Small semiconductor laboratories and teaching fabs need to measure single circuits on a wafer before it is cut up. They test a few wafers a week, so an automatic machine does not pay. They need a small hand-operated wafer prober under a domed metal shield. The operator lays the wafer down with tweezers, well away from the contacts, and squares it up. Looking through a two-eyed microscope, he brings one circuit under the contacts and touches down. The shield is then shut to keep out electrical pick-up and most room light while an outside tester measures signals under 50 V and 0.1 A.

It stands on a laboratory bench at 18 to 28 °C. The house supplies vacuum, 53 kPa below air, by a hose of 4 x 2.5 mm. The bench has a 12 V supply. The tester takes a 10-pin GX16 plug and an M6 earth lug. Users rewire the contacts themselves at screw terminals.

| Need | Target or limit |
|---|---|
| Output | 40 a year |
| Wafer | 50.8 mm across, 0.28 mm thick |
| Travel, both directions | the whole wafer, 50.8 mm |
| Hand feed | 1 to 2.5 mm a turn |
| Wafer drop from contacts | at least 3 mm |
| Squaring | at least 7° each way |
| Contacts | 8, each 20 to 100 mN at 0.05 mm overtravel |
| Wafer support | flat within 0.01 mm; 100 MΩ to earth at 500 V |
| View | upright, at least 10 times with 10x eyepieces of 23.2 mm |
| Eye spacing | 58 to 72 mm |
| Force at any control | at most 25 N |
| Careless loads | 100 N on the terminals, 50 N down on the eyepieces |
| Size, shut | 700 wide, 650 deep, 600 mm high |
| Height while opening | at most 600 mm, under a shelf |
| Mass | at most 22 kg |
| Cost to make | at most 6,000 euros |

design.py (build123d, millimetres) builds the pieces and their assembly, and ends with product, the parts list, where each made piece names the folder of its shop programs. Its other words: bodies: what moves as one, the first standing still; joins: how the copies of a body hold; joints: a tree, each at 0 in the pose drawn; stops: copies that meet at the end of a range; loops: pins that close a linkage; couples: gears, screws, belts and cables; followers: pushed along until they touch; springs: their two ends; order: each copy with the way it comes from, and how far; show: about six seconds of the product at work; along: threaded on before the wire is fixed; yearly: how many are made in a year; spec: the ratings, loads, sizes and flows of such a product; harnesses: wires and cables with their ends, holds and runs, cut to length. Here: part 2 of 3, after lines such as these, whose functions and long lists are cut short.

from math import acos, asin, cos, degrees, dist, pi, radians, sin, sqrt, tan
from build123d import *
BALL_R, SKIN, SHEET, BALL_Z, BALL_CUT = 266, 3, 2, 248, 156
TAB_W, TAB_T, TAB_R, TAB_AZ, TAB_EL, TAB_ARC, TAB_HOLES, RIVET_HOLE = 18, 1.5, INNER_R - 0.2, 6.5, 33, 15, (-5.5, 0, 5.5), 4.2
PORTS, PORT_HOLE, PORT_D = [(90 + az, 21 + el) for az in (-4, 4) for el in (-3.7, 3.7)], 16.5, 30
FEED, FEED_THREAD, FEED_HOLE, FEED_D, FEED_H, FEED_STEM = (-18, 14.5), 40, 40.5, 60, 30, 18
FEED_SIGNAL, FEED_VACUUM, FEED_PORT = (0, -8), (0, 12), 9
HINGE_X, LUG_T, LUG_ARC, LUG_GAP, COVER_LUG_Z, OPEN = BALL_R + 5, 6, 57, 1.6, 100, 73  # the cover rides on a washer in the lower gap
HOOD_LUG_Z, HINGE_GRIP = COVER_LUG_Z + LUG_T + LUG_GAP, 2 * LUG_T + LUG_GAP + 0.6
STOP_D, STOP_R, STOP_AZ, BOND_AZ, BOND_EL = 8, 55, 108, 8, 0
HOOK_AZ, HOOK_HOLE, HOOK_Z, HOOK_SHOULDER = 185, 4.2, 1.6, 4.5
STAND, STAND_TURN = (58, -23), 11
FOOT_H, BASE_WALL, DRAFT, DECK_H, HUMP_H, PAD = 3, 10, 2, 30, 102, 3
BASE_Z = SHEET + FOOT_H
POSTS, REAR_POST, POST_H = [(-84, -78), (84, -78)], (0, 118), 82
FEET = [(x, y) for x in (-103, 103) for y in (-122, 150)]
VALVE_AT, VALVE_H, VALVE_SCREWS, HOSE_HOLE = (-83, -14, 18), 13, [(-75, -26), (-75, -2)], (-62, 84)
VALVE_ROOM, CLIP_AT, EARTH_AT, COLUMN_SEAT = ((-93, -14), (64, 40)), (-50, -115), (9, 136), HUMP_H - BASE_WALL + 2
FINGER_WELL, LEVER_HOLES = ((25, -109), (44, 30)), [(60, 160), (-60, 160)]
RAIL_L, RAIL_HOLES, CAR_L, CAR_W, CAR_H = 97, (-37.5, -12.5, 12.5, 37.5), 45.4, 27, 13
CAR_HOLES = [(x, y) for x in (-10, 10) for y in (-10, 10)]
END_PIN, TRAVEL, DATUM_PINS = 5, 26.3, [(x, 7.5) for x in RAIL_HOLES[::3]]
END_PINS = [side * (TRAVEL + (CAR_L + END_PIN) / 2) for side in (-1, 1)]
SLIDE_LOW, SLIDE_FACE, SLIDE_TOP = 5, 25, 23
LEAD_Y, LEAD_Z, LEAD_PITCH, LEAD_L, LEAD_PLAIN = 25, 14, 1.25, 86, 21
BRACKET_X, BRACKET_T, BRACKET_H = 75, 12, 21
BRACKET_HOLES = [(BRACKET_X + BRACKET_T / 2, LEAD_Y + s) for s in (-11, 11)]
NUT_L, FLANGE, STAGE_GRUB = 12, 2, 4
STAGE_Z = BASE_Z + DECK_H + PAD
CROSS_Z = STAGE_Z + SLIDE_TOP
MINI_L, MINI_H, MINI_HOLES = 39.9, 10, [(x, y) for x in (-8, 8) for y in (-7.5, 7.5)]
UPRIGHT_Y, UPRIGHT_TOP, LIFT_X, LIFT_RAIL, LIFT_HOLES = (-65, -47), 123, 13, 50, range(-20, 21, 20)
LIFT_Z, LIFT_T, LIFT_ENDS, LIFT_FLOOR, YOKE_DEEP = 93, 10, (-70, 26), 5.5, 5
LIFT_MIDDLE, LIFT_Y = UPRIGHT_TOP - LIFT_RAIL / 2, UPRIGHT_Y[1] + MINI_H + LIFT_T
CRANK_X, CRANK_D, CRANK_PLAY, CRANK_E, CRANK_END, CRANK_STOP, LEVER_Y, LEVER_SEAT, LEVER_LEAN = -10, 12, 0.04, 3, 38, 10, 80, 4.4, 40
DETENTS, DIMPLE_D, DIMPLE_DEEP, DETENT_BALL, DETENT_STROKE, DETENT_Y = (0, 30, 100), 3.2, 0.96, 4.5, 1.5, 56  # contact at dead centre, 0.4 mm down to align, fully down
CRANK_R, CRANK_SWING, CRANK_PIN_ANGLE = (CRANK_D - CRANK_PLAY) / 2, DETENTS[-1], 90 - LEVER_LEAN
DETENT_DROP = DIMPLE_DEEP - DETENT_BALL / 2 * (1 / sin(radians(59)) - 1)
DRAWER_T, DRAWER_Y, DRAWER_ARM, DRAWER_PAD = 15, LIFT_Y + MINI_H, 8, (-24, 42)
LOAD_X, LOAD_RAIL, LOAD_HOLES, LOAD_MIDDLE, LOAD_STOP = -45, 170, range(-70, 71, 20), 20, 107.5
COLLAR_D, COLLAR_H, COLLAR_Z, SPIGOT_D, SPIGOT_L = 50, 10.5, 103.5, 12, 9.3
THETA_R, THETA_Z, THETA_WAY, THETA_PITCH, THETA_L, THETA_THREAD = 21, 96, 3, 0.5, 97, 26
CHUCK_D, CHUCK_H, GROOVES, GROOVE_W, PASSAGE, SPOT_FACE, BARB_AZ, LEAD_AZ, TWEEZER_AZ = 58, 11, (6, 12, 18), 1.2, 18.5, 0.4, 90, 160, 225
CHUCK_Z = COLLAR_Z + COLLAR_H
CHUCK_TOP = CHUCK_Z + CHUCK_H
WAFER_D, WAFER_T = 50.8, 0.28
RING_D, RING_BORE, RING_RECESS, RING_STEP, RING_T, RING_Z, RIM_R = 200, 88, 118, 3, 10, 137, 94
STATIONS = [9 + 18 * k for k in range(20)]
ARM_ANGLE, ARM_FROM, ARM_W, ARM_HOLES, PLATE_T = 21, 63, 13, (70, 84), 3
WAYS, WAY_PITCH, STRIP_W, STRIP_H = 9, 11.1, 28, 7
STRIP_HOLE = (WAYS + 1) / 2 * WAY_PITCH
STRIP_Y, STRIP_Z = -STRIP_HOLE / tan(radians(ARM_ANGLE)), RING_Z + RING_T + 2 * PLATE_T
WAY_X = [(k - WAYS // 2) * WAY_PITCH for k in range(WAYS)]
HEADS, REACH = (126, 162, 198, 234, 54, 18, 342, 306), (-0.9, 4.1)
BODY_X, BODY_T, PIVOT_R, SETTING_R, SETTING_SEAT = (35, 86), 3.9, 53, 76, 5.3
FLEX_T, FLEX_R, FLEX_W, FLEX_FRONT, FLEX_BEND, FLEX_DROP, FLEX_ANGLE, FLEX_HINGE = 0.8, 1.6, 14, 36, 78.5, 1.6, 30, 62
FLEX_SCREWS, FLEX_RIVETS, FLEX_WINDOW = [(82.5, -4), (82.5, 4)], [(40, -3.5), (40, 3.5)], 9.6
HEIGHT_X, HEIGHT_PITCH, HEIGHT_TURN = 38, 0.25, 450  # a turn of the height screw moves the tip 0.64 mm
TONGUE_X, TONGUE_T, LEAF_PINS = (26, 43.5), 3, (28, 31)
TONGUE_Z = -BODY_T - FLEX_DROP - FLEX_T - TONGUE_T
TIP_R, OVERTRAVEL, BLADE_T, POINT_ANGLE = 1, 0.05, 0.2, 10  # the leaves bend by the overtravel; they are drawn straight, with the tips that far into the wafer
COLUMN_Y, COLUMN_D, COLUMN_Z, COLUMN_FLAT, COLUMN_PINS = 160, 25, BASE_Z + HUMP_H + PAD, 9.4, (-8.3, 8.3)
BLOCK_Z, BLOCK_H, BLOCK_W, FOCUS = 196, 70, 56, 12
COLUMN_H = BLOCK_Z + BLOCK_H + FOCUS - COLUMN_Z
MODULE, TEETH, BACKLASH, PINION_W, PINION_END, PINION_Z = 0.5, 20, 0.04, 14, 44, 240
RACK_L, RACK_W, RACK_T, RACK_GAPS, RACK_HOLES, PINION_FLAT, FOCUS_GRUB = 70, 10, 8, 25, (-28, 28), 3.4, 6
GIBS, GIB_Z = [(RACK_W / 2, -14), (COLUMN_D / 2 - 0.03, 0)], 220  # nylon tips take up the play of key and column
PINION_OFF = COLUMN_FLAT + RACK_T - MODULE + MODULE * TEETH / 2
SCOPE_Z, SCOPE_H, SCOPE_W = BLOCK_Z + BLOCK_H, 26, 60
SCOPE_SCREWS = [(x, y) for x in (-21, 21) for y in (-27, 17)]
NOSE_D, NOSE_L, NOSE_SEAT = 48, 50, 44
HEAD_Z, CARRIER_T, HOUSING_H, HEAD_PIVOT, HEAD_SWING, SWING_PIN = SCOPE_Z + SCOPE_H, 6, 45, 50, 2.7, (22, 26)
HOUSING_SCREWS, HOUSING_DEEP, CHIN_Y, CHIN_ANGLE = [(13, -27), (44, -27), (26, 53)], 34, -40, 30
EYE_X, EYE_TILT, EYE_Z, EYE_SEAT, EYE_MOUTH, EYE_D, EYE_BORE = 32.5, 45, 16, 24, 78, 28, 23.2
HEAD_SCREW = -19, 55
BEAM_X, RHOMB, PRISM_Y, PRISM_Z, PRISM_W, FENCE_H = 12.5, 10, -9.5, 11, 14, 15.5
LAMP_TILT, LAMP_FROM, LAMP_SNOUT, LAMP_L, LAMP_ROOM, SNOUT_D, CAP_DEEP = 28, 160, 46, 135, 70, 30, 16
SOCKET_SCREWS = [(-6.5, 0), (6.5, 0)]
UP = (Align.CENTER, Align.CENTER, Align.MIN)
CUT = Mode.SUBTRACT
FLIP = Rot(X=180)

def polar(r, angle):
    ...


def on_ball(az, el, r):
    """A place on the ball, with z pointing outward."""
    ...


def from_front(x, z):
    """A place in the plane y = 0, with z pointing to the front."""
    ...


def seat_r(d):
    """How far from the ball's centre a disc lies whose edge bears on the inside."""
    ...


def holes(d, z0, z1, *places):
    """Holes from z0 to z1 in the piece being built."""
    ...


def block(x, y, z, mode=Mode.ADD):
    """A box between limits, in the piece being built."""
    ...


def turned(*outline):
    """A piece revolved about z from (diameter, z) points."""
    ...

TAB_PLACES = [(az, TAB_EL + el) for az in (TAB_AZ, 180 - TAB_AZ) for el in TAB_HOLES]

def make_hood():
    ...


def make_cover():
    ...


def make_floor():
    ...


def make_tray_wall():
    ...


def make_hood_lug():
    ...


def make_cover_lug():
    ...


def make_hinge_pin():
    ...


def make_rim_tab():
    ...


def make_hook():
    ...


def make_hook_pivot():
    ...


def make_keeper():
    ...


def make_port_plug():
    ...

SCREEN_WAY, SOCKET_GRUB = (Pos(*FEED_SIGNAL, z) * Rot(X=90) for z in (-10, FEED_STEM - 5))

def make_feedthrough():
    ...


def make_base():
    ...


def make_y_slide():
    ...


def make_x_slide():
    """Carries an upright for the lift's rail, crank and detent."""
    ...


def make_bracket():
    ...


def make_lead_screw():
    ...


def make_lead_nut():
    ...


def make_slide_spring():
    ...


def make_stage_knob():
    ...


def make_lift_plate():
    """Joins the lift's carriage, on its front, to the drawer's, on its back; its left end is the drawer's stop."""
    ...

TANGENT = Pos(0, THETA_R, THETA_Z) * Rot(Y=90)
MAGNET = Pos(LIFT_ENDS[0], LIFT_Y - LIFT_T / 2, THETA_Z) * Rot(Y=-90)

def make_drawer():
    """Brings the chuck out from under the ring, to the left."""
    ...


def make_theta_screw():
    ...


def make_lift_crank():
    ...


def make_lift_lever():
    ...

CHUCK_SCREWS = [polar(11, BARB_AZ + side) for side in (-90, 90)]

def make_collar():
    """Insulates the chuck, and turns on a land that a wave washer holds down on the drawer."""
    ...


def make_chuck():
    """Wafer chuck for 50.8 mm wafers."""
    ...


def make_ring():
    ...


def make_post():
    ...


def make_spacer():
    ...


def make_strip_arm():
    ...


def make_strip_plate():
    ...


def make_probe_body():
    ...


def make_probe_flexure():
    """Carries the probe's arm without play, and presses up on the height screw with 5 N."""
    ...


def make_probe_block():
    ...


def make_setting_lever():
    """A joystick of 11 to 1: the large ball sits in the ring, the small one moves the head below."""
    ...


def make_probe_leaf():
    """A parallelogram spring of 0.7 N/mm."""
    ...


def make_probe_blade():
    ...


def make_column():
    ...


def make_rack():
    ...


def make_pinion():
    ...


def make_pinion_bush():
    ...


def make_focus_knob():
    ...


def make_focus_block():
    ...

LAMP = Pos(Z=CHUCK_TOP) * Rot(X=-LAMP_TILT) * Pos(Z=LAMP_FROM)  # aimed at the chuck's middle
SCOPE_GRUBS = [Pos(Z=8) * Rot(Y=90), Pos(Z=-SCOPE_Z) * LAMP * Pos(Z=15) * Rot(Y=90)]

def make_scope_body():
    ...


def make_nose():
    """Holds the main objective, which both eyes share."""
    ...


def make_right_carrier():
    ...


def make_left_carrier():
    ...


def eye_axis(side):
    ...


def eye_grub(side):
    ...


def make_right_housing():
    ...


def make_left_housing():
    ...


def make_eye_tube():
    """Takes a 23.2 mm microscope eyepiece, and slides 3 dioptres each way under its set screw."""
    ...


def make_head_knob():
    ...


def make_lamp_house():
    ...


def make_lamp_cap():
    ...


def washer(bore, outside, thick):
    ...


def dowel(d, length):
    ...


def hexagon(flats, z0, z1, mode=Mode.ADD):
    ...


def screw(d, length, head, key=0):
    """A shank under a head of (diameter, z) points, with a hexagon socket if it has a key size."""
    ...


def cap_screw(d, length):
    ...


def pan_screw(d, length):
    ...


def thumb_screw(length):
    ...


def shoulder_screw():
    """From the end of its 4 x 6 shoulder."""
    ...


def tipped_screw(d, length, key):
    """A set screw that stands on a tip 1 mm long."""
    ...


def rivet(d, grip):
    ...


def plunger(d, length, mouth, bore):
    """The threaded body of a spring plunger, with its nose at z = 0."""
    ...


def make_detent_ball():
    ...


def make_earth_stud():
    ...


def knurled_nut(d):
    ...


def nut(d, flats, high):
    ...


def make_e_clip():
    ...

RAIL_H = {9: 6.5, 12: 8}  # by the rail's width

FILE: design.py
def rail_bar(size, length, play):
    y, top = size / 2 + play, RAIL_H[size]
    side = [(y, -play), (y, top - 4), (y - 0.8, top - 3.2), (y - 0.8, top - 2.4), (y, top - 1.6), (y, top + play)]
    with BuildPart() as bar:
        with BuildSketch(Plane.YZ):
            Polygon(*side, *[(-y, z) for y, z in reversed(side)], align=None)
        extrude(amount=length / 2, both=True)
    return bar.part


def rail(size, length, screws, floor):
    with BuildPart() as piece:
        add(rail_bar(size, length, 0))
        with Locations(*[(x, 0, RAIL_H[size]) for x in screws]):
            CounterBoreHole(1.75, 3, RAIL_H[size] - floor)
    return piece.part


def carriage(size, length, width, height, screws):
    gap, steel = size / 3 - 1, 0.36 * length
    with BuildPart() as piece:
        block((-steel, steel), (-width / 2, width / 2), (gap, height))
        block((-length / 2, length / 2), (0.5 - width / 2, width / 2 - 0.5), (gap, height - 0.5))
        add(rail_bar(size, length, 0.05), mode=CUT)  # the preloaded balls that fill this gap are left undrawn
        holes(3, height - 1.5 - size / 6, height, *screws)
    return piece.part


VALVE_PORTS = [Pos(-15, -11, -VALVE_H / 2) * Rot(Y=-90), Pos(-2, 17, -VALVE_H / 2) * Rot(X=-90)]  # supply, chuck


def make_valve():
    with BuildPart() as valve:
        block((-15, 13), (-17, 17), (-VALVE_H, 0))
        for port in VALVE_PORTS:
            add(port * washer(1.6, 3, 8))
        block((-15, -8), (4, 12), (-8.1, -4.9), CUT)
        holes(3.4, -VALVE_H, 0, *[(x - VALVE_AT[0], y - VALVE_AT[1]) for x, y in VALVE_SCREWS])
    return valve.part


def make_barb():
    with BuildPart() as barb:
        add(turned((0, -4.5), (5, -4.5), (5, 0), (6.9, 0), (6.9, 0.5), (2.5, 0.5), (2.5, 7), (3.2, 7), (2.4, 10), (0, 10)))
        hexagon(7, 0.5, 3)
        holes(1.6, -5, 10)
    return barb.part


def make_signal_socket():
    with BuildPart() as socket:
        add(turned((0, -8), (16, -8), (16, 0), (19, 0), (19, 2), (16, 2), (16, 7.5), (12.6, 7.5), (12.6, -1), (0, -1)))
        block((5.4, 7), (-0.8, 0.8), (-1, 7))  # key
        with Locations(*[polar(4, 22.5 + 45 * k) for k in range(8)], (0, -1.3), (0, 1.3)), Locations((0, 0, -1)):
            Cylinder(0.5, 6, align=UP)
    return socket.part


def make_wafer():
    with BuildPart() as wafer:
        Cylinder(WAFER_D / 2, WAFER_T, align=UP)
        block((-10, 10), (-30, -24.1), (0, 1), CUT)
    return wafer.part


def make_strip_body():
    with BuildPart() as strip:
        Box((WAYS + 2) * WAY_PITCH, STRIP_W, STRIP_H, align=UP)
        fillet(strip.edges().filter_by(Axis.Z), 2)
        with GridLocations(WAY_PITCH, 1, WAYS + 1, 1):
            Box(3, STRIP_W, STRIP_H + 6, align=UP)
        holes(2, 0, STRIP_H, *[(x, 0) for x in WAY_X])
        holes(4.4, 0, STRIP_H, (-STRIP_HOLE, 0), (STRIP_HOLE, 0))
    return strip.part


def make_strip_terminal():
    with BuildPart() as terminal:
        Box(7.6, 21, 1, align=UP)
        with Locations((0, -5.5, 1), (0, 5.5, 1)):
            add(pan_screw(3.5, 1))
        with Locations((0, 0, -17)):
            Cylinder(1, 17, align=UP)
    return terminal.part


def prism(plane, width, *outline):
    with BuildPart() as glass:
        with BuildSketch(plane):
            Polygon(*outline, align=None)
        extrude(amount=width / 2, both=True)
    return glass.part


def lens(d, edge, middle):
    with BuildPart() as glass:
        with BuildSketch(Plane.XZ):
            with BuildLine():
                Polyline((0, middle), (0, 0), (d / 2, 0), (d / 2, edge))
                TangentArc((0, middle), (d / 2, edge), tangent=(1, 0))
            make_face()
        revolve(axis=Axis.Z)
    return glass.part


def make_lamp():
    with BuildPart() as lamp:
        add(turned((0, 0), (14, 0), (14, -8), (28, -18), (35, -28), (35, -32), (0, -32)))
        with Locations((0, -2), (0, 2)):
            Cylinder(0.5, 6, align=UP)
    return lamp.part


def make_lamp_socket():
    with BuildPart() as socket:
        Cylinder(10, 9, align=UP)
        holes(1, 0, 7, (0, -2), (0, 2))  # GU4
        holes(2.7, 0, 9, *SOCKET_SCREWS)
        holes(5, 0, 4, *SOCKET_SCREWS)
    return socket.part


def make_cable_clip():
    with BuildPart() as clip:
        block((-5, 5), (-10, 5), (0, 2.4))
        add(Pos(-5, -10, 3.3) * Rot(Y=90) * washer(4.7, 6.6, 10))
        holes(4.7, -5, 5, Pos(0, -10, 3.3) * Rot(Y=90))
        holes(4.4, 0, 3)
    return clip.part


def gland(cable):
    with BuildPart() as piece:
        add(turned((0, -6), (8, -6), (8, 0), (11, 0), (11, 9), (7, 12), (0, 12)))
        hexagon(12, 0, 3)
        holes(cable, -6, 12)
    return piece.part


def make_tie_mount():
    with BuildPart() as mount:
        Box(12.5, 12.5, 1, align=UP)
        Box(6, 3, 3.2, align=UP)
        block((-1.5, 1.5), (-2, 2), (1, 2.2), CUT)
    return mount.part


def make_lamp_plug():
    with BuildPart() as plug:
        add(turned((0, 0), (8, 0), (10, 8), (24, 16), (24, 32), (0, 32)))
        Box(14, 24, 32, align=UP, mode=Mode.INTERSECT)
        with Locations((0, -5, 32), (0, 5, 32)):
            Cylinder(1.5, 14, align=UP)
    return plug.part


# ---- Places

TRAY = Rot(Z=-STAND_TURN) * Pos(-STAND[0], -STAND[1])
BALL = TRAY * Pos(Z=BALL_Z)
HINGE = BALL * Pos(X=HINGE_X)
SWUNG = HINGE * Rot(Z=OPEN)
COVER = SWUNG * Pos(X=-HINGE_X)
HINGE_PINS = [HINGE * Pos(Z=z) for z in (HOOD_LUG_Z + LUG_T, 0.2 - COVER_LUG_Z)]
TABS = [BALL * on_ball(az, TAB_EL, 0) for az in (TAB_AZ, 180 - TAB_AZ)]
KEEPER = TABS[1] * Pos(Z=BALL_R)
RIVETS = [BALL * on_ball(*place, BALL_R) for place in TAB_PLACES if place != (180 - TAB_AZ, TAB_EL)]
GRIP = BALL_R - TAB_R + TAB_T
PLUGS = [BALL * on_ball(*port, 0) for port in PORTS]
POLES = [BALL * on_ball(90, 0, BALL_R), COVER * on_ball(-90, 0, BALL_R)]
EARTH = POLES[0] * Pos(Z=-SKIN - 0.06) * FLIP
BONDS = [BALL * on_ball(BOND_AZ, BOND_EL, BALL_R), COVER * on_ball(-BOND_AZ, BOND_EL, BALL_R)]
HOOK = COVER * on_ball(HOOK_AZ, TAB_EL, BALL_R)
BUSH = COVER * on_ball(*FEED, seat_r(FEED_D))
FEED_BARBS = [BUSH * Pos(*FEED_VACUUM, -FEED_H) * FLIP, BUSH * Pos(*FEED_VACUUM, FEED_STEM)]
SIGNAL, SIGNAL_GLAND = BUSH * Pos(*FEED_SIGNAL, FEED_STEM), BUSH * Pos(*FEED_SIGNAL, -FEED_H) * FLIP
VALVE = Pos(VALVE_AT) * Pos(Z=BASE_Z)
TOGGLE = VALVE * Pos(-10, 8, -VALVE_H / 2) * on_ball(192, 0, 0)
CLIP = Pos(*CLIP_AT, BASE_Z + DECK_H)
AXES = [Pos(Z=STAGE_Z) * Rot(Z=-90), Pos(Z=CROSS_Z)]  # Y, then X
LEADS = [axis * Pos(0, LEAD_Y, LEAD_Z) * Rot(Y=90) * Rot(Z=180) for axis in AXES]
THETA_SCREW = TANGENT * FLIP * Rot(Z=180) * Pos(Z=2)
KNOBS = [*[lead * Pos(Z=BRACKET_X + BRACKET_T + 0.05) for lead in LEADS], THETA_SCREW * Pos(Z=THETA_L - 17)]
LIFT = Pos(LIFT_X, UPRIGHT_Y[1], LIFT_MIDDLE) * Rot(X=-90) * Rot(Z=90)
LOAD, LOAD_CARRIAGE, LOAD_END = (Pos(Y=DRAWER_Y) * from_front(x, LIFT_Z) for x in (LOAD_MIDDLE, LOAD_X, LOAD_STOP))
CRANK = from_front(CRANK_X, LIFT_Z) * Rot(Z=LEVER_LEAN)
CRANK_PIN = CRANK * Pos(*polar(CRANK_E, CRANK_PIN_ANGLE), CRANK_END - 5)
LEVER = CRANK * Pos(0, LEVER_SEAT, LEVER_Y) * Rot(X=-90)
DETENT = Pos(CRANK_X, -DETENT_Y, LIFT_Z + CRANK_R)
SPIGOT = Pos(Z=COLLAR_Z - SPIGOT_L)
BARB, CHUCK_LEAD = (Pos(Z=CHUCK_Z + CHUCK_H / 2) * on_ball(az, 0, CHUCK_D / 2 - sunk) for az, sunk in ((BARB_AZ, SPOT_FACE), (LEAD_AZ, 0)))
HOSE_GLAND = Pos(*HOSE_HOLE, BASE_Z + DECK_H)
PROBES = [Pos(Z=RING_Z) * Rot(Z=az) for az in HEADS]
TIE_MOUNTS = [probe * Rot(Z=16 if 90 < az < 270 else -16) * Pos(X=66) * FLIP for az, probe in zip(HEADS, PROBES)]
ARMS = [Pos(Z=RING_Z + RING_T) * Rot(Z=270 + side * ARM_ANGLE) for side in (-1, 1)]
STRIP = Pos(0, STRIP_Y, STRIP_Z)
STRIP_CLIP = STRIP * Pos(-STRIP_HOLE, 0, -2 * PLATE_T) * Rot(Y=180)
RACK = Pos(0, COLUMN_Y - COLUMN_FLAT, PINION_Z) * Rot(X=90) * Rot(Z=90)
PINION = [Pos(0, COLUMN_Y - PINION_OFF, PINION_Z) * on_ball(az, 0, 0) for az in (0, 180)]
FOCUS_KNOBS = [end * Pos(Z=BLOCK_W / 2 + FLANGE + 0.5) for end in PINION]
HEAD = Pos(Z=HEAD_Z + CARRIER_T)
SIDES = (1, -1)  # right, then left
EYES = [HEAD * eye_axis(side) for side in SIDES]
CAP = LAMP * Pos(Z=LAMP_L)
SOCKET = CAP * Pos(Z=-CAP_DEEP - 9)
PLUG = Pos(-165, 85, SHEET + 7) * on_ball(-40, 0, 0)
GRUBS = [  # each at its point
    *[knob * Pos(2.5, 0, STAGE_GRUB) * Rot(Y=90) for knob in KNOBS],
    *[knob * Pos(PINION_FLAT, 0, FOCUS_GRUB) * Rot(Y=90) for knob in FOCUS_KNOBS],
    *[Pos(Z=SCOPE_Z) * grub * Pos(Z=d / 2 - 0.03) for grub, d in zip(SCOPE_GRUBS, (NOSE_SEAT, SNOUT_D))],
    CAP * Pos(Z=-CAP_DEEP / 2) * on_ball(90, 0, 18.95),
    *[HEAD * eye_grub(side) * Pos(Z=EYE_D / 2 - 0.03) for side in SIDES],
    BUSH * SOCKET_GRUB * Pos(Z=8),
]

if __name__ == "__main__":

    def at(piece, places):
        return [place * piece for place in places]

    assembly = Compound(children=[
        TRAY * make_floor(),  # Floor-1
        TRAY * Pos(Z=SHEET) * make_tray_wall(),  # Tray wall-1
        BALL * make_hood(),  # Hood-1
        COVER * make_cover(),  # Cover-1
        *at(make_hood_lug(), [HINGE * Pos(Z=z) for z in (HOOD_LUG_Z, -HOOD_LUG_Z - LUG_T)]),  # Hood lug
        *at(make_cover_lug(), [SWUNG * Pos(Z=z) * FLIP for z in (COVER_LUG_Z + LUG_T, -COVER_LUG_Z)]),  # Cover lug
        HINGE * Pos(Z=-HOOD_LUG_Z) * washer(6.4, 12, LUG_GAP),  # Hinge washer-1
        *at(make_hinge_pin(), HINGE_PINS),  # Hinge pin
        *at(make_e_clip(), [pin * Pos(Z=-HINGE_GRIP - 0.72) * Rot(Z=180) for pin in HINGE_PINS]),  # E-clip
        *at(dowel(STOP_D, 14), [HINGE * Pos(*polar(STOP_R, STOP_AZ), z) for z in (HOOD_LUG_Z + LUG_T - 14, -HOOD_LUG_Z - LUG_T)]),  # Cover stop
        *at(make_rim_tab(), TABS),  # Rim tab
        *at(rivet(4, GRIP), RIVETS),  # Rivet
        KEEPER * make_keeper(),  # Keeper-1
        KEEPER * Pos(Z=-GRIP - 0.02) * FLIP * nut(4, 7, 3.2),  # Keeper nut-1
        HOOK * washer(6.4, 12, HOOK_Z),  # Hook washer-1
        HOOK * Pos(Z=HOOK_Z) * make_hook(),  # Hook-1
        HOOK * Pos(Z=HOOK_Z + SHEET) * washer(6.4, 12, 0.5),  # Hook wave washer-1
        HOOK * make_hook_pivot(),  # Hook pivot-1
        HOOK * Pos(Z=-SKIN - 0.05) * FLIP * nut(4, 7, 5),  # Hook nut-1
        *at(make_port_plug(), [plug * Pos(Z=seat_r(PORT_D)) for plug in PLUGS]),  # Port plug
        *at(nut(16, 24, 8), [plug * Pos(Z=BALL_R - 0.12) for plug in PLUGS]),  # Port nut
        POLES[1] * pan_screw(6, 10),  # Pole screw-1
        EARTH * make_earth_stud(),  # Earth stud-1
        *at(nut(6, 10, 5.2), [POLES[0], POLES[1] * Pos(Z=-SKIN - 0.05) * FLIP]),  # Pole nut
        POLES[0] * Pos(Z=5.2) * knurled_nut(6),  # Earth nut-1
        *at(pan_screw(4, 10), BONDS),  # Bond screw
        *at(nut(4, 7, 3.2), [bond * Pos(Z=-SKIN - 0.04) * FLIP for bond in BONDS]),  # Bond nut
        BUSH * make_feedthrough(),  # Feedthrough-1
        COVER * on_ball(*FEED, sqrt(BALL_R**2 - FEED_HOLE**2 / 4)) * nut(FEED_THREAD, 46, 5),  # Feedthrough nut-1
        SIGNAL * make_signal_socket(),  # Signal socket-1
        SIGNAL_GLAND * gland(4.8),  # Signal gland-1
        *at(make_barb(), FEED_BARBS),  # Feed barb
        Pos(Z=BASE_Z) * make_base(),  # Base-1
        *at(turned((0, 0), (10, 0), (8.4, -FOOT_H), (0, -FOOT_H)), [Pos(*foot, BASE_Z) for foot in FEET]),  # Foot
        VALVE * make_valve(),  # Vacuum valve-1
        TOGGLE * turned((0, -1), (3.1, -1), (3.1, 38), (6, 38), (7, 66), (5, 68), (0, 68)),  # Valve toggle-1
        *at(cap_screw(3, 20), [Pos(*hole, VALVE.position.Z - VALVE_H) * FLIP for hole in VALVE_SCREWS]),  # Valve screw
        *at(make_cable_clip(), [CLIP, STRIP_CLIP]),  # Cable clip
        *at(pan_screw(4, 10), [CLIP * Pos(Z=2.4), Pos(*EARTH_AT, COLUMN_Z)]),  # Base screw
        *at(dowel(3, 10), [axis * Pos(*pin, -7.5) for axis in AXES for pin in DATUM_PINS]),  # Datum pin
        *at(rail(12, RAIL_L, RAIL_HOLES, 3.5), AXES),  # Rail
        *at(carriage(12, CAR_L, CAR_W, CAR_H, CAR_HOLES), AXES),  # Carriage
        *at(cap_screw(3, 10), [axis * Pos(x, 0, 3.5) for axis in AXES for x in RAIL_HOLES]),  # Rail screw
        *at(cap_screw(3, 8), [axis * Pos(*hole, CAR_H + 5) for axis in AXES for hole in CAR_HOLES]),  # Carriage screw
        *at(dowel(END_PIN, 20), [axis * Pos(x, 0, -9) for axis in AXES for x in END_PINS]),  # End pin
        Pos(Z=STAGE_Z) * make_y_slide(),  # Y slide-1
        Pos(Z=CROSS_Z) * make_x_slide(),  # X slide-1
        *at(make_bracket(), [axis * Pos(BRACKET_X, LEAD_Y) for axis in AXES]),  # Bracket
        *at(cap_screw(4, 30), [axis * Pos(*hole, BRACKET_H) for axis in AXES for hole in BRACKET_HOLES]),  # Bracket screw
        *at(make_lead_screw(), [lead * Pos(Z=BRACKET_X) for lead in LEADS]),  # Lead screw
        *at(make_lead_nut(), [lead * Pos(Z=SLIDE_FACE) for lead in LEADS]),  # Lead nut
        *at(make_slide_spring(), [lead * Pos(Z=SLIDE_FACE + FLANGE) for lead in LEADS]),  # Slide spring
        *at(make_stage_knob(), KNOBS),  # Stage knob
        *at(screw(4, 5, [(4, 0)], 2), [grub * Pos(Z=5) for grub in GRUBS]),  # Set screw
        LIFT * rail(9, LIFT_RAIL, LIFT_HOLES, 3),  # Lift rail-1
        LOAD * rail(9, LOAD_RAIL, LOAD_HOLES, 3),  # Drawer rail-1
        LIFT * carriage(9, MINI_L, 20, MINI_H, MINI_HOLES),  # Lift carriage-1
        LOAD_CARRIAGE * carriage(9, MINI_L, 20, MINI_H, MINI_HOLES),  # Drawer carriage-1
        *at(cap_screw(3, 8), [LIFT * Pos(x, 0, 3) for x in LIFT_HOLES]),  # Lift screw
        *at(cap_screw(3, 8), [LOAD * Pos(x, 0, 3) for x in LOAD_HOLES]),  # Drawer screw
        Pos(Y=LIFT_Y) * from_front(0, LIFT_Z) * make_lift_plate(),  # Lift plate-1
        *at(cap_screw(3, 8), [guide * Pos(*hole, MINI_H + LIFT_FLOOR) for guide in (LIFT, LOAD_CARRIAGE) for hole in MINI_HOLES]),  # Plate screw
        Pos() * make_drawer(),  # Drawer-1
        LOAD_END * Pos(Z=-11) * dowel(3, 20),  # Drawer stop-1
        MAGNET * Pos(Z=0.1) * Cylinder(4, 4, align=UP),  # Drawer magnet-1
        CRANK * make_lift_crank(),  # Lift crank-1
        CRANK_PIN * dowel(3, 12),  # Crank pin-1
        Pos(Y=UPRIGHT_Y[0]) * from_front(CRANK_X + CRANK_STOP, LIFT_Z) * shoulder_screw(),  # Crank stop-1
        LEVER * make_lift_lever(),  # Lift lever-1
        DETENT * Pos(Z=0.3) * FLIP * plunger(8, 16, 4.44, 4.6),  # Detent-1
        DETENT * Pos(Z=DETENT_STROKE - DETENT_DROP) * FLIP * make_detent_ball(),  # Detent ball-1
        Pos(Z=COLLAR_Z) * make_collar(),  # Collar-1
        SPIGOT * washer(12.2, 18, 0.8),  # Collar spring-1
        SPIGOT * FLIP * washer(4.3, 20, 1.2),  # Collar washer-1
        SPIGOT * FLIP * Pos(Z=1.2) * cap_screw(4, 10),  # Collar screw-1
        Pos(0, THETA_R, COLLAR_Z - 10) * dowel(4, 18),  # Guide pin-1
        THETA_SCREW * make_theta_screw(),  # Theta screw-1
        TANGENT * Pos(Z=THETA_WAY + 3) * FLIP * plunger(10, 35, 4.06, 4.1),  # Theta plunger-1
        TANGENT * Pos(Z=2) * dowel(4, 16),  # Plunger pin-1
        Pos(Z=CHUCK_Z) * make_chuck(),  # Chuck-1
        *at(cap_screw(3, 10), [Pos(*hole, COLLAR_Z + 5.5) * FLIP for hole in CHUCK_SCREWS]),  # Chuck screw
        BARB * make_barb(),  # Barb-1
        CHUCK_LEAD * pan_screw(3, 6),  # Chuck terminal-1
        Pos(Z=CHUCK_TOP) * make_wafer(),  # Wafer-1
        *at(make_post(), [Pos(*post, STAGE_Z) for post in POSTS]),  # Post
        *at(screw(5, 50, [(5, 0)]), [Pos(*post, STAGE_Z + POST_H + 40) for post in POSTS]),  # Stud
        *at(knurled_nut(5), [Pos(*post, RING_Z) * side for side in (FLIP, Pos(Z=RING_T)) for post in POSTS]),  # Levelling nut
        Pos(*REAR_POST, COLUMN_Z) * make_spacer(),  # Spacer-1
        Pos(*REAR_POST, RING_Z + RING_T) * cap_screw(5, 45),  # Ring screw-1
        Pos(Z=RING_Z) * make_ring(),  # Ring-1
        *at(pan_screw(3, 6), [Pos(*polar(RIM_R, az), RING_Z + RING_T) for az in STATIONS]),  # Rim screw
        *at(make_probe_body(), PROBES),  # Probe body
        *at(washer(4.3, 9, 0.8), [probe * Pos(PIVOT_R, 0, -BODY_T - z) for z in (0.8, 2.1) for probe in PROBES]),  # Probe washer
        *at(washer(4.3, 9, 0.5), [probe * Pos(PIVOT_R, 0, -BODY_T - 1.3) for probe in PROBES]),  # Probe wave washer
        *at(shoulder_screw(), [probe * Pos(X=PIVOT_R) * FLIP for probe in PROBES]),  # Probe screw
        *at(make_probe_flexure(), PROBES),  # Probe flexure
        *at(cap_screw(2, 4), [probe * Pos(*hole, -BODY_T - FLEX_T) * FLIP for hole in FLEX_SCREWS for probe in PROBES]),  # Flexure screw
        *at(rivet(2, TONGUE_T + FLEX_T), [probe * Pos(*hole, TONGUE_Z) * FLIP for hole in FLEX_RIVETS for probe in PROBES]),  # Probe rivet
        *at(tipped_screw(3, 8, 1.5), [probe * Pos(HEIGHT_X, 0, -BODY_T - FLEX_DROP) for probe in PROBES]),  # Height screw
        *at(make_probe_block(), PROBES),  # Probe block
        *at(make_probe_leaf(), PROBES),  # Probe leaf
        *at(make_probe_blade(), [probe * Pos(Y=BLADE_T / 2) * Rot(X=90) for probe in PROBES]),  # Probe blade
        *at(dowel(1, 8), [probe * Pos(x, 0, TONGUE_Z - 0.8) for x in LEAF_PINS for probe in PROBES]),  # Probe pin
        *at(make_tie_mount(), TIE_MOUNTS),  # Tie mount
        Pos(*LEVER_HOLES[0], BASE_Z + HUMP_H) * make_setting_lever(),  # Setting lever-1
        *at(make_strip_arm(), ARMS),  # Strip arm
        *at(screw(3, 10, [(3, -1.86), (6.72, 0)], 2), [arm * Pos(r, 0, PLATE_T) for arm in ARMS for r in ARM_HOLES]),  # Arm screw
        STRIP * Pos(Z=-PLATE_T) * make_strip_plate(),  # Strip plate-1
        STRIP * make_strip_body(),  # Terminal strip-1
        *at(make_strip_terminal(), [STRIP * Pos(x, 0, STRIP_H) for x in WAY_X]),  # Strip terminal
        *at(cap_screw(4, 20), [STRIP * Pos(side * STRIP_HOLE, 0, STRIP_H) for side in SIDES]),  # Strip screw
        *at(nut(4, 7, 3.2), [STRIP * Pos(STRIP_HOLE, 0, -2 * PLATE_T) * FLIP, STRIP_CLIP * Pos(Z=2.4)]),  # Strip nut
        Pos(0, COLUMN_Y, COLUMN_Z) * make_column(),  # Column-1
        *at(dowel(4, 12), [Pos(x, COLUMN_Y, COLUMN_Z - 6) for x in COLUMN_PINS]),  # Column pin
        Pos(0, COLUMN_Y, BASE_Z + COLUMN_SEAT) * FLIP * washer(8.4, 16, 1.6),  # Column washer-1
        Pos(0, COLUMN_Y, BASE_Z + COLUMN_SEAT - 1.6) * FLIP * cap_screw(8, 25),  # Column screw-1
        Pos(0, COLUMN_Y, COLUMN_Z + COLUMN_H) * washer(8.4, 30, 1.5),  # Top washer-1
        Pos(0, COLUMN_Y, COLUMN_Z + COLUMN_H + 1.5) * cap_screw(8, 12),  # Top screw-1
        Pos(0, COLUMN_Y - 5, BLOCK_Z - FOCUS - 2) * Rot(X=90) * dowel(4, 20),  # Focus stop-1
        RACK * make_rack(),  # Rack-1
        *at(cap_screw(3, 10), [RACK * Pos(x, 0, RACK_T - 3.5) for x in RACK_HOLES]),  # Rack screw
        Pos(0, COLUMN_Y, BLOCK_Z) * make_focus_block(),  # Focus block-1
        *at(tipped_screw(4, 10, 2), [Pos(x, COLUMN_Y + y, GIB_Z) * Rot(Y=90) for x, y in GIBS]),  # Gib screw
        PINION[0] * make_pinion(),  # Pinion-1
        *at(make_pinion_bush(), [end * Pos(Z=BLOCK_W / 2) for end in PINION]),  # Pinion bush
        *at(washer(8.4, 16, 0.5), [*[knob * Pos(Z=-0.5) for knob in FOCUS_KNOBS], HEAD * Pos(Y=HEAD_PIVOT)]),  # Wave washer
        *at(make_focus_knob(), FOCUS_KNOBS),  # Focus knob
        Pos(0, COLUMN_Y + COLUMN_D / 2 + 11.97, BLOCK_Z + BLOCK_H / 2) * Rot(X=-90) * thumb_screw(12),  # Focus lock-1
        Pos(Z=SCOPE_Z) * make_scope_body(),  # Scope body-1
        *at(cap_screw(4, 30), [Pos(x, COLUMN_Y + y, HEAD_Z - 4.5) for x, y in SCOPE_SCREWS]),  # Scope screw
        Pos(Z=SCOPE_Z - NOSE_L) * make_nose(),  # Nose-1
        Pos(Z=SCOPE_Z - NOSE_L + 2) * lens(40, 9.1, 13.4),  # Objective-1
        *at(dowel(3, 12), [Pos(side * SWING_PIN[0], SWING_PIN[1], HEAD_Z - 7) for side in SIDES]),  # Swing pin
        Pos(Z=HEAD_Z) * make_right_carrier(),  # Right carrier-1
        Pos(Z=HEAD_Z) * make_left_carrier(),  # Left carrier-1
        HEAD * make_right_housing(),  # Right housing-1
        HEAD * make_left_housing(),  # Left housing-1
        HEAD * Pos(*HEAD_SCREW, HOUSING_H) * pan_screw(5, 8),  # Head screw-1
        *at(cap_screw(3, 8), [Pos(side * x, y, HEAD_Z + 3.5) * FLIP for side in SIDES for x, y in HOUSING_SCREWS]),  # Housing screw
        *at(lens(10, 3, 3.3), [Pos(side * BEAM_X, 0, HEAD_Z + 4.5) * FLIP for side in SIDES]),  # Tube lens
        *at(prism(Plane.XZ, RHOMB, (BEAM_X - 5, 0), (EYE_X - 5, 0), (EYE_X + 5, RHOMB), (BEAM_X + 5, RHOMB)), [HEAD, HEAD * Rot(Z=180)]),  # Rhomb prism
        *at(prism(Plane.YZ, 14, (0, 0), (28, 0), polar(28, EYE_TILT)), [HEAD * Pos(side * EYE_X, PRISM_Y, PRISM_Z) for side in SIDES]),  # Roof prism
        *at(make_eye_tube(), [eye * Pos(Z=EYE_SEAT) for eye in EYES]),  # Eye tube
        HEAD * Pos(0, HEAD_PIVOT, 0.5) * make_head_knob(),  # Head knob-1
        LAMP * make_lamp_house(),  # Lamp house-1
        LAMP * Pos(Z=4) * FLIP * lens(25, 2, 3.5),  # Condenser-1
        CAP * make_lamp_cap(),  # Lamp cap-1
        SOCKET * make_lamp_socket(),  # Lamp socket-1
        *at(cap_screw(2.5, 10), [SOCKET * Pos(*hole, 4) * FLIP for hole in SOCKET_SCREWS]),  # Socket screw
        SOCKET * make_lamp(),  # Lamp-1
        *at(gland(4), [CAP * Pos(Z=4), HOSE_GLAND]),  # Gland
        PLUG * make_lamp_plug(),  # Lamp plug-1
    ])


# ---- Product


def spot(place, x=0, y=0, z=0):
    return list((place * Pos(x, y, z)).position)


def way(place, x=0, y=0, z=0):
    return list(Vector(spot(place, x, y, z)) - place.position)


def copies(name, count, first=1):
    return [f"{name}-{first + k}" for k in range(count)]


def thread(male, d, pitch, z0, z1, place=Pos()):
    return {"male": male, "d": d, "pitch": pitch, "from": spot(place, z=z0), "to": spot(place, z=z1)}


def put(what, direction=(0, 0, 1), travel=60):
    return {"put": [what] if isinstance(what, str) else what, "from": list(direction), "travel": travel}


def group(name, direction, travel, *steps):
    return [{"group": name, "steps": list(steps)}, put("@" + name, direction, travel)]


def each(name, places, sense=1, first=1):
    """One step a copy, each along its own z."""
    return [put(f"{name}-{first + k}", way(place, z=sense), 55) for k, place in enumerate(places)]


def joint(name, kind, on, place, span=None, **more):
    return {"name": name, "type": kind, "on": on, "moves": name, "at": spot(place), "axis": way(place, z=1), **({"range": span} if span else {}), **more}


MADE = {
    ("aluminium 5052-H32", "#8e8e88 bare metal"): ["Floor", "Tray wall", "Hood", "Cover", "Hood lug", "Cover lug"],
    ("aluminium 5052-H32", "aluminium"): ["Strip plate"],
    ("aluminium 7075-T6", "aluminium"): ["Strip arm"],
    ("aluminium A356", "#b4b4a8 paint"): ["Base"],
    ("aluminium 6061-T6", "aluminium"): ["Port plug", "Spacer", "Nose", "Eye tube", "Stage knob"],
    ("aluminium 6061-T6", "black anodised"): ["Y slide", "X slide", "Drawer", "Ring", "Focus block", "Focus knob", "Scope body", "Right carrier", "Left carrier", "Lamp house", "Lamp cap"],
    ("aluminium 6061-T6", "#c4d6d8 paint"): ["Right housing", "Left housing"],
    ("aluminium 6061-T6", "nickel"): ["Chuck"],
    ("stainless steel 304", "stainless steel"): ["Rim tab", "Hook", "Slide spring"],
    ("stainless steel 303", "stainless steel"): ["Hinge pin", "Keeper", "Lead screw", "Lift crank", "Lift lever", "Setting lever", "Post", "Head knob"],
    ("alloy steel 42CrMo4", "blackened steel"): ["Pinion"],
    ("steel C45", "blackened steel"): ["Column", "Lift plate"],
    ("brass C360", "brass"): ["Hook pivot", "Theta screw", "Bracket", "Lead nut", "Probe body", "Rack", "Pinion bush"],
    ("beryllium copper", "bronze"): ["Probe leaf", "Probe blade"],
    ("phosphor bronze", "bronze"): ["Probe flexure"],
    ("acetal (POM)", "black plastic"): ["Collar"],
    ("PEEK", "#b8a78c plastic"): ["Probe block"],
    ("acetal (POM)", "white plastic"): ["Feedthrough"],
}
STANDARD = {  # wave washers are drawn flat, but work part compressed
    "Hinge washer": "ISO7089 M6", "E-clip": "DIN6799 5", "Cover stop": "ISO2338 8x14", "Rivet": "RIVET 4x4.7", "Keeper nut": "ISO4032 M4",
    "Hook washer": "NYLON M6", "Hook wave washer": "DIN137 M6", "Hook nut": "ISO10511 M4",
    "Port nut": "ISO4035 M16x1.5", "Pole screw": "ISO7045 M6x10", "Pole nut": "ISO4032 M6",
    "Earth stud": "ISO4017 M6x25", "Earth nut": "DIN466 M6", "Bond screw": "ISO7045 M4x10", "Bond nut": "ISO4032 M4",
    "Foot": "FOOT 10x3", "Valve screw": "ISO4762 M3x20", "Rail screw": "ISO4762 M3x10", "Carriage screw": "ISO4762 M3x8", "Datum pin": "ISO2338 3x10",
    "End pin": "ISO2338 5x20", "Bracket screw": "ISO4762 M4x30", "Set screw": "ISO4026 M4x5", "Guide pin": "ISO2338 4x18",
    "Lift screw": "ISO4762 M3x8", "Drawer screw": "ISO4762 M3x8", "Plate screw": "ISO4762 M3x8", "Drawer stop": "ISO2338 3x20", "Drawer magnet": "MAGNET 8x4",
    "Crank pin": "ISO2338 3x12", "Collar screw": "ISO4762 M4x10", "Chuck screw": "ISO4762 M3x10", "Chuck terminal": "ISO7045 M3x6",
    "Levelling nut": "DIN466 M5", "Ring screw": "ISO4762 M5x45", "Rim screw": "ISO7045 M3x6", "Probe washer": "ISO7089 M4",
    "Probe wave washer": "DIN137 M4", "Flexure screw": "ISO4762 M2x4", "Probe rivet": "RIVET 2x3.8", "Arm screw": "ISO10642 M3x10", "Strip screw": "ISO4762 M4x20",
    "Strip nut": "ISO4032 M4", "Column pin": "ISO2338 4x12", "Column washer": "ISO7089 M8", "Column screw": "ISO4762 M8x25", "Top screw": "ISO4762 M8x12",
    "Focus stop": "ISO2338 4x20", "Rack screw": "ISO4762 M3x10", "Wave washer": "DIN137 M8", "Scope screw": "ISO4762 M4x30", "Swing pin": "ISO2338 3x12",
    "Housing screw": "ISO4762 M3x8", "Head screw": "ISO7045 M5x8", "Socket screw": "ISO4762 M2.5x10", "Base screw": "ISO7045 M4x10", "Stud": "ROD M5x50",
}
GUIDE = f"profile rail and carriage miniature 12, long, {RAIL_L} long, 3.72 kN, preloaded"
LIFT_GUIDE, LOAD_GUIDE = (f"profile rail and carriage miniature 9, long, {length} long, 2.55 kN, preloaded" for length in (LIFT_RAIL, LOAD_RAIL))
BALL_PLUNGER, PIN_PLUNGER = "ball plunger M8 x 16, slot, steel, 15 to 30 N", "spring plunger M10 x 35, pin of 8 mm stroke, 12 to 22 N"
SHOULDER_SCREW = ("shoulder screw 4 x 6, M3, 12.9", "steel", "blackened steel", 1.7)
HOSE_BARB = ("hose barb M5 with gasket, for 2.5 mm bore", "brass", "brass", 2)
GLAND = ("cable gland M8 for 3 to 5 mm", "PA6", "black plastic", 2)
TOGGLE_VALVE = "3/2 toggle valve for vacuum, with detent and barbs for 2.5 mm bore"
BARRIER = "barrier terminal strip, 9 ways at 11.1 mm, with solder tails"
UNITS = {  # what is bought, material, finish, grams
    "Rail": (GUIDE, "bearing steel", "ground steel", 64),
    "Carriage": (GUIDE, "bearing steel", "ground steel", 54),
    "Vacuum valve": (TOGGLE_VALVE, "brass", "nickel", 70),
    "Valve toggle": (TOGGLE_VALVE, "steel", "black plastic", 4),
    "Terminal strip": (BARRIER, "bakelite", "#2a1c16 plastic", 45),
    "Strip terminal": (BARRIER, "brass", "nickel", 3),
    "Lift rail": (LIFT_GUIDE, "bearing steel", "ground steel", 19),
    "Lift carriage": (LIFT_GUIDE, "bearing steel", "ground steel", 26),
    "Drawer rail": (LOAD_GUIDE, "bearing steel", "ground steel", 65),
    "Drawer carriage": (LOAD_GUIDE, "bearing steel", "ground steel", 26),
    "Detent": (BALL_PLUNGER, "steel", "blackened steel", 4.8),
    "Detent ball": (BALL_PLUNGER, "hardened steel", "polished steel", 0.4),
    "Theta plunger": (PIN_PLUNGER, "steel", "blackened steel", 14),
    "Plunger pin": (PIN_PLUNGER, "hardened steel", "blackened steel", 1.5),
    "Collar spring": ("wave spring washer 12 x 18 x 0.2, for 12 mm shaft, 25 N", "spring steel", "blackened steel", 0.2),
    "Collar washer": ("penny washer M4, 20 x 1.2", "steel", "zinc steel", 2.8),
    "Crank stop": SHOULDER_SCREW,
    "Probe screw": SHOULDER_SCREW,
    "Height screw": ("fine adjustment screw M3 x 0.25 x 8, ball tip, socket 1.5", "stainless steel", "stainless steel", 0.4),
    "Gib screw": ("socket set screw M4 x 10, with a nylon tip that adds 1", "steel", "blackened steel", 0.8),
    "Feedthrough nut": ("gland lock nut M40 x 1.5, 46 across flats", "brass", "nickel", 24),
    "Probe pin": ("terminal pin 1 x 8, tinned", "brass", "tin", 0.05),
    "Barb": HOSE_BARB,
    "Feed barb": HOSE_BARB,
    "Focus lock": ("knurled thumb screw M4 x 12, brass, with collar, head 16 x 9.5", "brass", "nickel", 8),
    "Top washer": ("penny washer M8, 30 x 1.5", "steel", "zinc steel", 8),
    "Wafer": ("silicon wafer 50.8 mm", "silicon", "polished steel", 1.3),
    "Objective": ("achromatic doublet 40 mm, f 100 mm", "glass", "clear glass", 39),
    "Tube lens": ("achromatic doublet 10 mm, f 120 mm", "glass", "clear glass", 0.7),
    "Rhomb prism": ("rhomboid prism 10 mm, offset 20 mm", "glass", "clear glass", 5),
    "Roof prism": ("Schmidt erecting prism, 45 degrees, 14 mm", "glass", "clear glass", 10),
    "Condenser": ("singlet lens 25 mm, plano-convex, f 100 mm, glass", "glass", "clear glass", 3.4),
    "Lamp": ("LED spot lamp MR11 with GU4 pins, 12 V 2.5 W", "pbt over aluminium", "white plastic", 15),
    "Lamp socket": ("lamp socket GU4, ceramic, with cord", "steatite", "white ceramic", 7),
    "Cable clip": ("nylon cable clamp for 4.8 mm, M4", "PA6", "white plastic", 0.6),
    "Signal socket": ("circular panel connector GX16, 10 pins, M16 x 1, 125 V", "zinc", "nickel", 10),
    "Gland": GLAND,
    "Signal gland": GLAND,
    "Tie mount": ("adhesive cable tie mount 12.5 x 12.5", "PA6", "black plastic", 0.3),
    "Lamp plug": ("two-pin low-voltage plug, 12 V", "PVC", "black plastic", 18),
}

THREADS = {
    "Carriage": [thread(False, 3, 0.5, CAR_H, CAR_H - 3.5, Pos(*hole)) for hole in CAR_HOLES],
    **{name: [thread(False, 3, 0.5, MINI_H, MINI_H - 3, Pos(*hole)) for hole in MINI_HOLES] for name in ("Lift carriage", "Drawer carriage")},
    **{name: [thread(True, 5, 0.8, 0, -4.5)] for name in ("Barb", "Feed barb")},
    **{name: [thread(True, 3, 0.5, -1.5, -7)] for name in ("Crank stop", "Probe screw")},
    "Feedthrough nut": [thread(False, FEED_THREAD, 1.5, 0, 5)],
    "Detent": [thread(True, 8, 1.25, -16, 0)],
    "Theta plunger": [thread(True, 10, 1.5, -35, 0)],
    "Height screw": [thread(True, 3, HEIGHT_PITCH, 1, 9)],
    "Gib screw": [thread(True, 4, 0.7, 1, 11)],
    "Theta screw": [thread(True, 6, THETA_PITCH, 0, THETA_THREAD)],
    "Drawer": [thread(False, 6, THETA_PITCH, DRAWER_PAD[0], -2 - THETA_WAY, TANGENT)],
    **{name: [thread(True, 8, 1.25, 0, -6)] for name in ("Gland", "Signal gland")},
    "Focus lock": [thread(True, 4, 0.7, 0, -12)],
    "Lead screw": [thread(True, 8, LEAD_PITCH, -LEAD_L, -LEAD_PLAIN)],
    "Lead nut": [thread(False, 8, LEAD_PITCH, -NUT_L, FLANGE)],
    "Port plug": [thread(True, 16, 1.5, 2.5, 12)],
    "Head knob": [thread(True, 8, 1.25, -19, -8.5)],
    "Scope body": [thread(False, 8, 1.25, SCOPE_H - 15, SCOPE_H, Pos(Y=HEAD_PIVOT))],
    "Lift lever": [thread(True, 6, 1, -9.5, -2)],
    "Lift crank": [thread(False, 6, 1, -LEVER_SEAT, 6, Pos(Z=LEVER_Y) * Rot(X=90))],
    "Post": [thread(True, 6, 1, -10, -2)],
    "Base": [thread(False, 6, 1, DECK_H - BASE_WALL, DECK_H + PAD, Pos(*post)) for post in POSTS],
}
pieces = {name: {"folder": name.lower().replace(" ", "_"), "material": material, "finish": finish} for (material, finish), names in MADE.items() for name in names}
pieces |= {name: {"bought": size} for name, size in STANDARD.items()}
pieces |= {name: dict(zip(("bought", "material", "finish", "grams"), unit)) for name, unit in UNITS.items()}
for name, threads in THREADS.items():
    pieces[name]["threads"] = threads
for name in ("Rim screw", "Arm screw", "Strip screw", "Head screw"):
    pieces[name]["finish"] = "nickel"
pieces["Probe flexure"]["flexible"] = pieces["Probe leaf"]["flexible"] = pieces["Collar spring"]["flexible"] = pieces["Wafer"]["prop"] = True

DOWN, RIGHT, LEFT, FRONT, BACK = (0, 0, -1), (1, 0, 0), (-1, 0, 0), (0, -1, 0), (0, 1, 0)
COUNT = len(HEADS)
NUMBERS = range(1, COUNT + 1)
HANDS = ("Right", "Left")
SLIDES = [(1, "y slide", "Y slide-1", "frame"), (2, "x slide", "X slide-1", "y slide")]
STROKE, THETA = CRANK_E * (1 - cos(radians(CRANK_SWING))), degrees(asin(THETA_WAY / THETA_R))
LOWERED = {"lift lever": CRANK_SWING}  # the operator lowers the chuck before moving it or a probe; no interlock enforces this


def slide_steps(n, slide):
    along = way(LEADS[n - 1], z=1)
    return [
        put(copies("Datum pin", 2, 2 * n - 1)), put(f"Rail-{n}"), put(copies("Rail screw", 4, 4 * n - 3)), put(f"Carriage-{n}", along, 90), put(copies("End pin", 2, 2 * n - 1)),
        put(slide), put(copies("Carriage screw", 4, 4 * n - 3)), put(f"Lead nut-{n}", along), put(f"Lead screw-{n}", along, 100),
        put(f"Slide spring-{n}", along, 90), put(f"Bracket-{n}", along), put(copies("Bracket screw", 2, 2 * n - 1)),
        put(f"Stage knob-{n}", along, 30), put(f"Set screw-{n}"),
    ]


def pair(name, n):
    """The two copies that belong to head n."""
    return [f"{name}-{n}", f"{name}-{n + COUNT}"]


def probe_steps(n):
    inward = way(PROBES[n - 1], x=-1)
    return group(
        f"probe {n}", DOWN, 30, put(f"Probe block-{n}"), put(f"Probe flexure-{n}"), put(pair("Probe rivet", n), DOWN),
        *group(f"probe tip {n}", inward, 20, put(f"Probe leaf-{n}"), put(f"Probe blade-{n}", inward, 10)),
        put(pair("Probe pin", n)), put(f"Probe body-{n}"), put(pair("Flexure screw", n), DOWN), put(f"Height screw-{n}"),
    )


def housing_steps(n, hand):
    return group(
        f"{hand} half", LEFT, 30, put(f"{hand} carrier-1"), put(f"Rhomb prism-{n}"), put(f"Roof prism-{n}"), put(f"{hand} housing-1"),
        put(copies("Housing screw", 3, 3 * n - 2), DOWN), *each("Eye tube", [EYES[n - 1]], first=n), *each("Set screw", [GRUBS[n + 7]], first=n + 8), put(f"Tube lens-{n}", DOWN),
    )


LAMP_WAY, LAMP_BACK = way(LAMP, z=1), way(LAMP, z=-1)
prober_steps = [
    put("Base-1"), put(copies("Foot", 4), DOWN), put(["Vacuum valve-1", "Valve toggle-1"], DOWN), put(copies("Valve screw", 2), DOWN),
    put(["Cable clip-1", "Gland-2", *copies("Column pin", 2)]), put(copies("Base screw", 2)), *slide_steps(1, "Y slide-1"), *slide_steps(2, "X slide-1"),
    put("Lift rail-1"), put(copies("Lift screw", 3), BACK, 12), put("Lift carriage-1"), put("Lift plate-1"), put(copies("Plate screw", 4), BACK),
    *group("crank", FRONT, 40, put("Lift crank-1"), put("Crank pin-1", BACK), *each("Lift lever", [LEVER])),
    put("Crank stop-1", FRONT), put(["Detent-1", "Detent ball-1"]),
    *group(
        "drawer", (0, 0, 1), 60, put("Drawer-1"), put("Drawer magnet-1", LEFT), put("Drawer rail-1", FRONT), put(copies("Drawer screw", len(LOAD_HOLES)), FRONT),
        put("Drawer carriage-1", RIGHT, 180), put("Drawer stop-1", FRONT),
        *group("chuck", (0, 0, 1), 30, put("Collar-1"), put("Guide pin-1", DOWN), put("Chuck-1"), put(copies("Chuck screw", 2), DOWN), *each("Barb", [BARB]), *each("Chuck terminal", [CHUCK_LEAD])),
        *[put(f"Collar {name}-1", DOWN) for name in ("spring", "washer", "screw")],
        put("Theta screw-1", LEFT, 90), put("Stage knob-3", LEFT), put("Set screw-3"), put(["Theta plunger-1", "Plunger pin-1"], RIGHT),
    ),
    put(copies("Plate screw", 4, 5), FRONT, 20), put(copies("Post", 2)), put(copies("Stud", 2)), put(copies("Levelling nut", 2)), put("Spacer-1"),
    *group(
        "ring", (0, 0, 1), 60, put("Ring-1"), put(copies("Rim screw", len(STATIONS))), *[step for n in NUMBERS for step in probe_steps(n)],
        put(copies("Probe washer", COUNT), DOWN), put(copies("Probe wave washer", COUNT), DOWN), put(copies("Probe washer", COUNT, COUNT + 1), DOWN),
        put(copies("Probe screw", COUNT), DOWN), put(copies("Tie mount", COUNT), DOWN), put(copies("Strip arm", 2)), put(copies("Arm screw", 4)), put("Strip plate-1"),
        put(["Terminal strip-1", *copies("Strip terminal", WAYS)]), put(copies("Strip screw", 2)), put("Cable clip-2", DOWN), put(copies("Strip nut", 2), DOWN),
    ),
    put(["Ring screw-1", *copies("Levelling nut", 2, 3)]),
    *group("column", (0, 0, 1), 30, put("Column-1"), put(["Rack-1", "Focus stop-1"], FRONT), put(copies("Rack screw", 2), FRONT)),
    put("Column washer-1", DOWN, 130), put("Column screw-1", DOWN, 130), put("Focus block-1", travel=100), put(copies("Gib screw", 2), RIGHT), put("Top washer-1"), put("Top screw-1"), put("Focus lock-1", BACK),
    put("Pinion-1", RIGHT, 90), *each("Pinion bush", PINION), *each("Wave washer", PINION), *each("Focus knob", PINION), *each("Set screw", GRUBS[3:5], first=4),
    *group("scope", (0, 0, 1), 60, put("Nose-1"), put("Objective-1", travel=80), put("Scope body-1"), put("Set screw-6", RIGHT), put(copies("Swing pin", 2))),
    put(copies("Scope screw", 4)), *group("head", (0, 0, 1), 30, *housing_steps(1, "Right"), *housing_steps(2, "Left")), put(["Wave washer-3", "Head screw-1"]), put("Head knob-1", travel=80),
    *group(
        "lamp", LAMP_WAY, 60, put("Lamp cap-1"), put("Gland-1", LAMP_WAY), put("Lamp socket-1", LAMP_BACK), put(copies("Socket screw", 2), LAMP_BACK),
        put("Lamp-1", LAMP_BACK), put("Lamp house-1", LAMP_BACK, 80), put("Condenser-1", LAMP_BACK), *each("Set screw", GRUBS[7:8], first=8),
    ),
    put("Set screw-7", RIGHT), put("Setting lever-1", travel=18), put("Wafer-1", LEFT, 130),
]


def end(copy, by, place, **more):
    """A wire's end, which leaves along the z of its place."""
    return {"on": copy, "by": by, "at": spot(place), "out": way(place, z=1), **more}


def under_ring(r, az, heading):
    return {"by": "glue", "on": "Ring-1", "at": [*polar(r, az), RING_Z - 1.2], "along": [*polar(1, az + heading), 0]}


def probe_leads(name, side, heads, ways):
    """Four leads, gathered round one side of the ring's underside and led up to the strip's rear screws."""
    ends, holds, runs, wires = {}, {}, [], []
    for k, (n, w) in enumerate(zip(heads, ways)):
        az = HEADS[n - 1]
        ends[f"p{n}"] = end(f"Probe pin-{n + COUNT}", "solder", PROBES[n - 1] * Pos(LEAF_PINS[1], 0, -3) * on_ball(side * 90, 0, 0.5))
        ends[f"t{w}"] = end(f"Strip terminal-{w}", "screw", STRIP * Pos(WAY_X[w - 1], 10, STRIP_H + 1.5) * Rot(X=-90))
        holds[f"a{k}"] = {"tie": f"Tie mount-{n}", "at": spot(TIE_MOUNTS[n - 1], z=3.7), "along": way(TIE_MOUNTS[n - 1], x=1)}
        holds[f"b{k}"] = under_ring(94, az + side * 24, side * 90) if k < 3 else under_ring(96, az + side * 27, side * 60)
        runs += [[f"p{n}", 45, f"a{k}", 36, f"b{k}"], ["b3", (65, 55, 52, 52)[k], [WAY_X[w - 1] * 0.8, -117, STRIP_Z + 3], f"t{w}"]]
        wires.append([f"P{n}", f"p{n}.1", f"t{w}.1", "AWG28 PVC black", 0.1])
    runs.append(["b0", 61, "b1", 61, "b2", 66, "b3"])
    return {"name": name, "after": "Strip nut-1", "ends": ends, "holds": holds, "runs": runs, "wires": wires}


NETS = ["P1", "P2", "P3", "P4", "CHUCK", "P8", "P7", "P6", "P5"]
COLOURS = ["brown", "red", "orange", "yellow", "black", "green", "blue", "violet", "grey"]
CORES = list(zip(range(1, WAYS + 1), NETS, COLOURS))
PE = [["PE", "a.1", "b.1", "0.75 mm2 flex green-yellow"]]
HOSE = {"kind": "black PU hose 4x2.5", "d": 4, "from": "a", "to": "b"}
harnesses = [
    probe_leads("Left probes", 1, (1, 2, 3, 4), (1, 2, 3, 4)),
    probe_leads("Right probes", -1, (5, 6, 7, 8), (9, 8, 7, 6)),
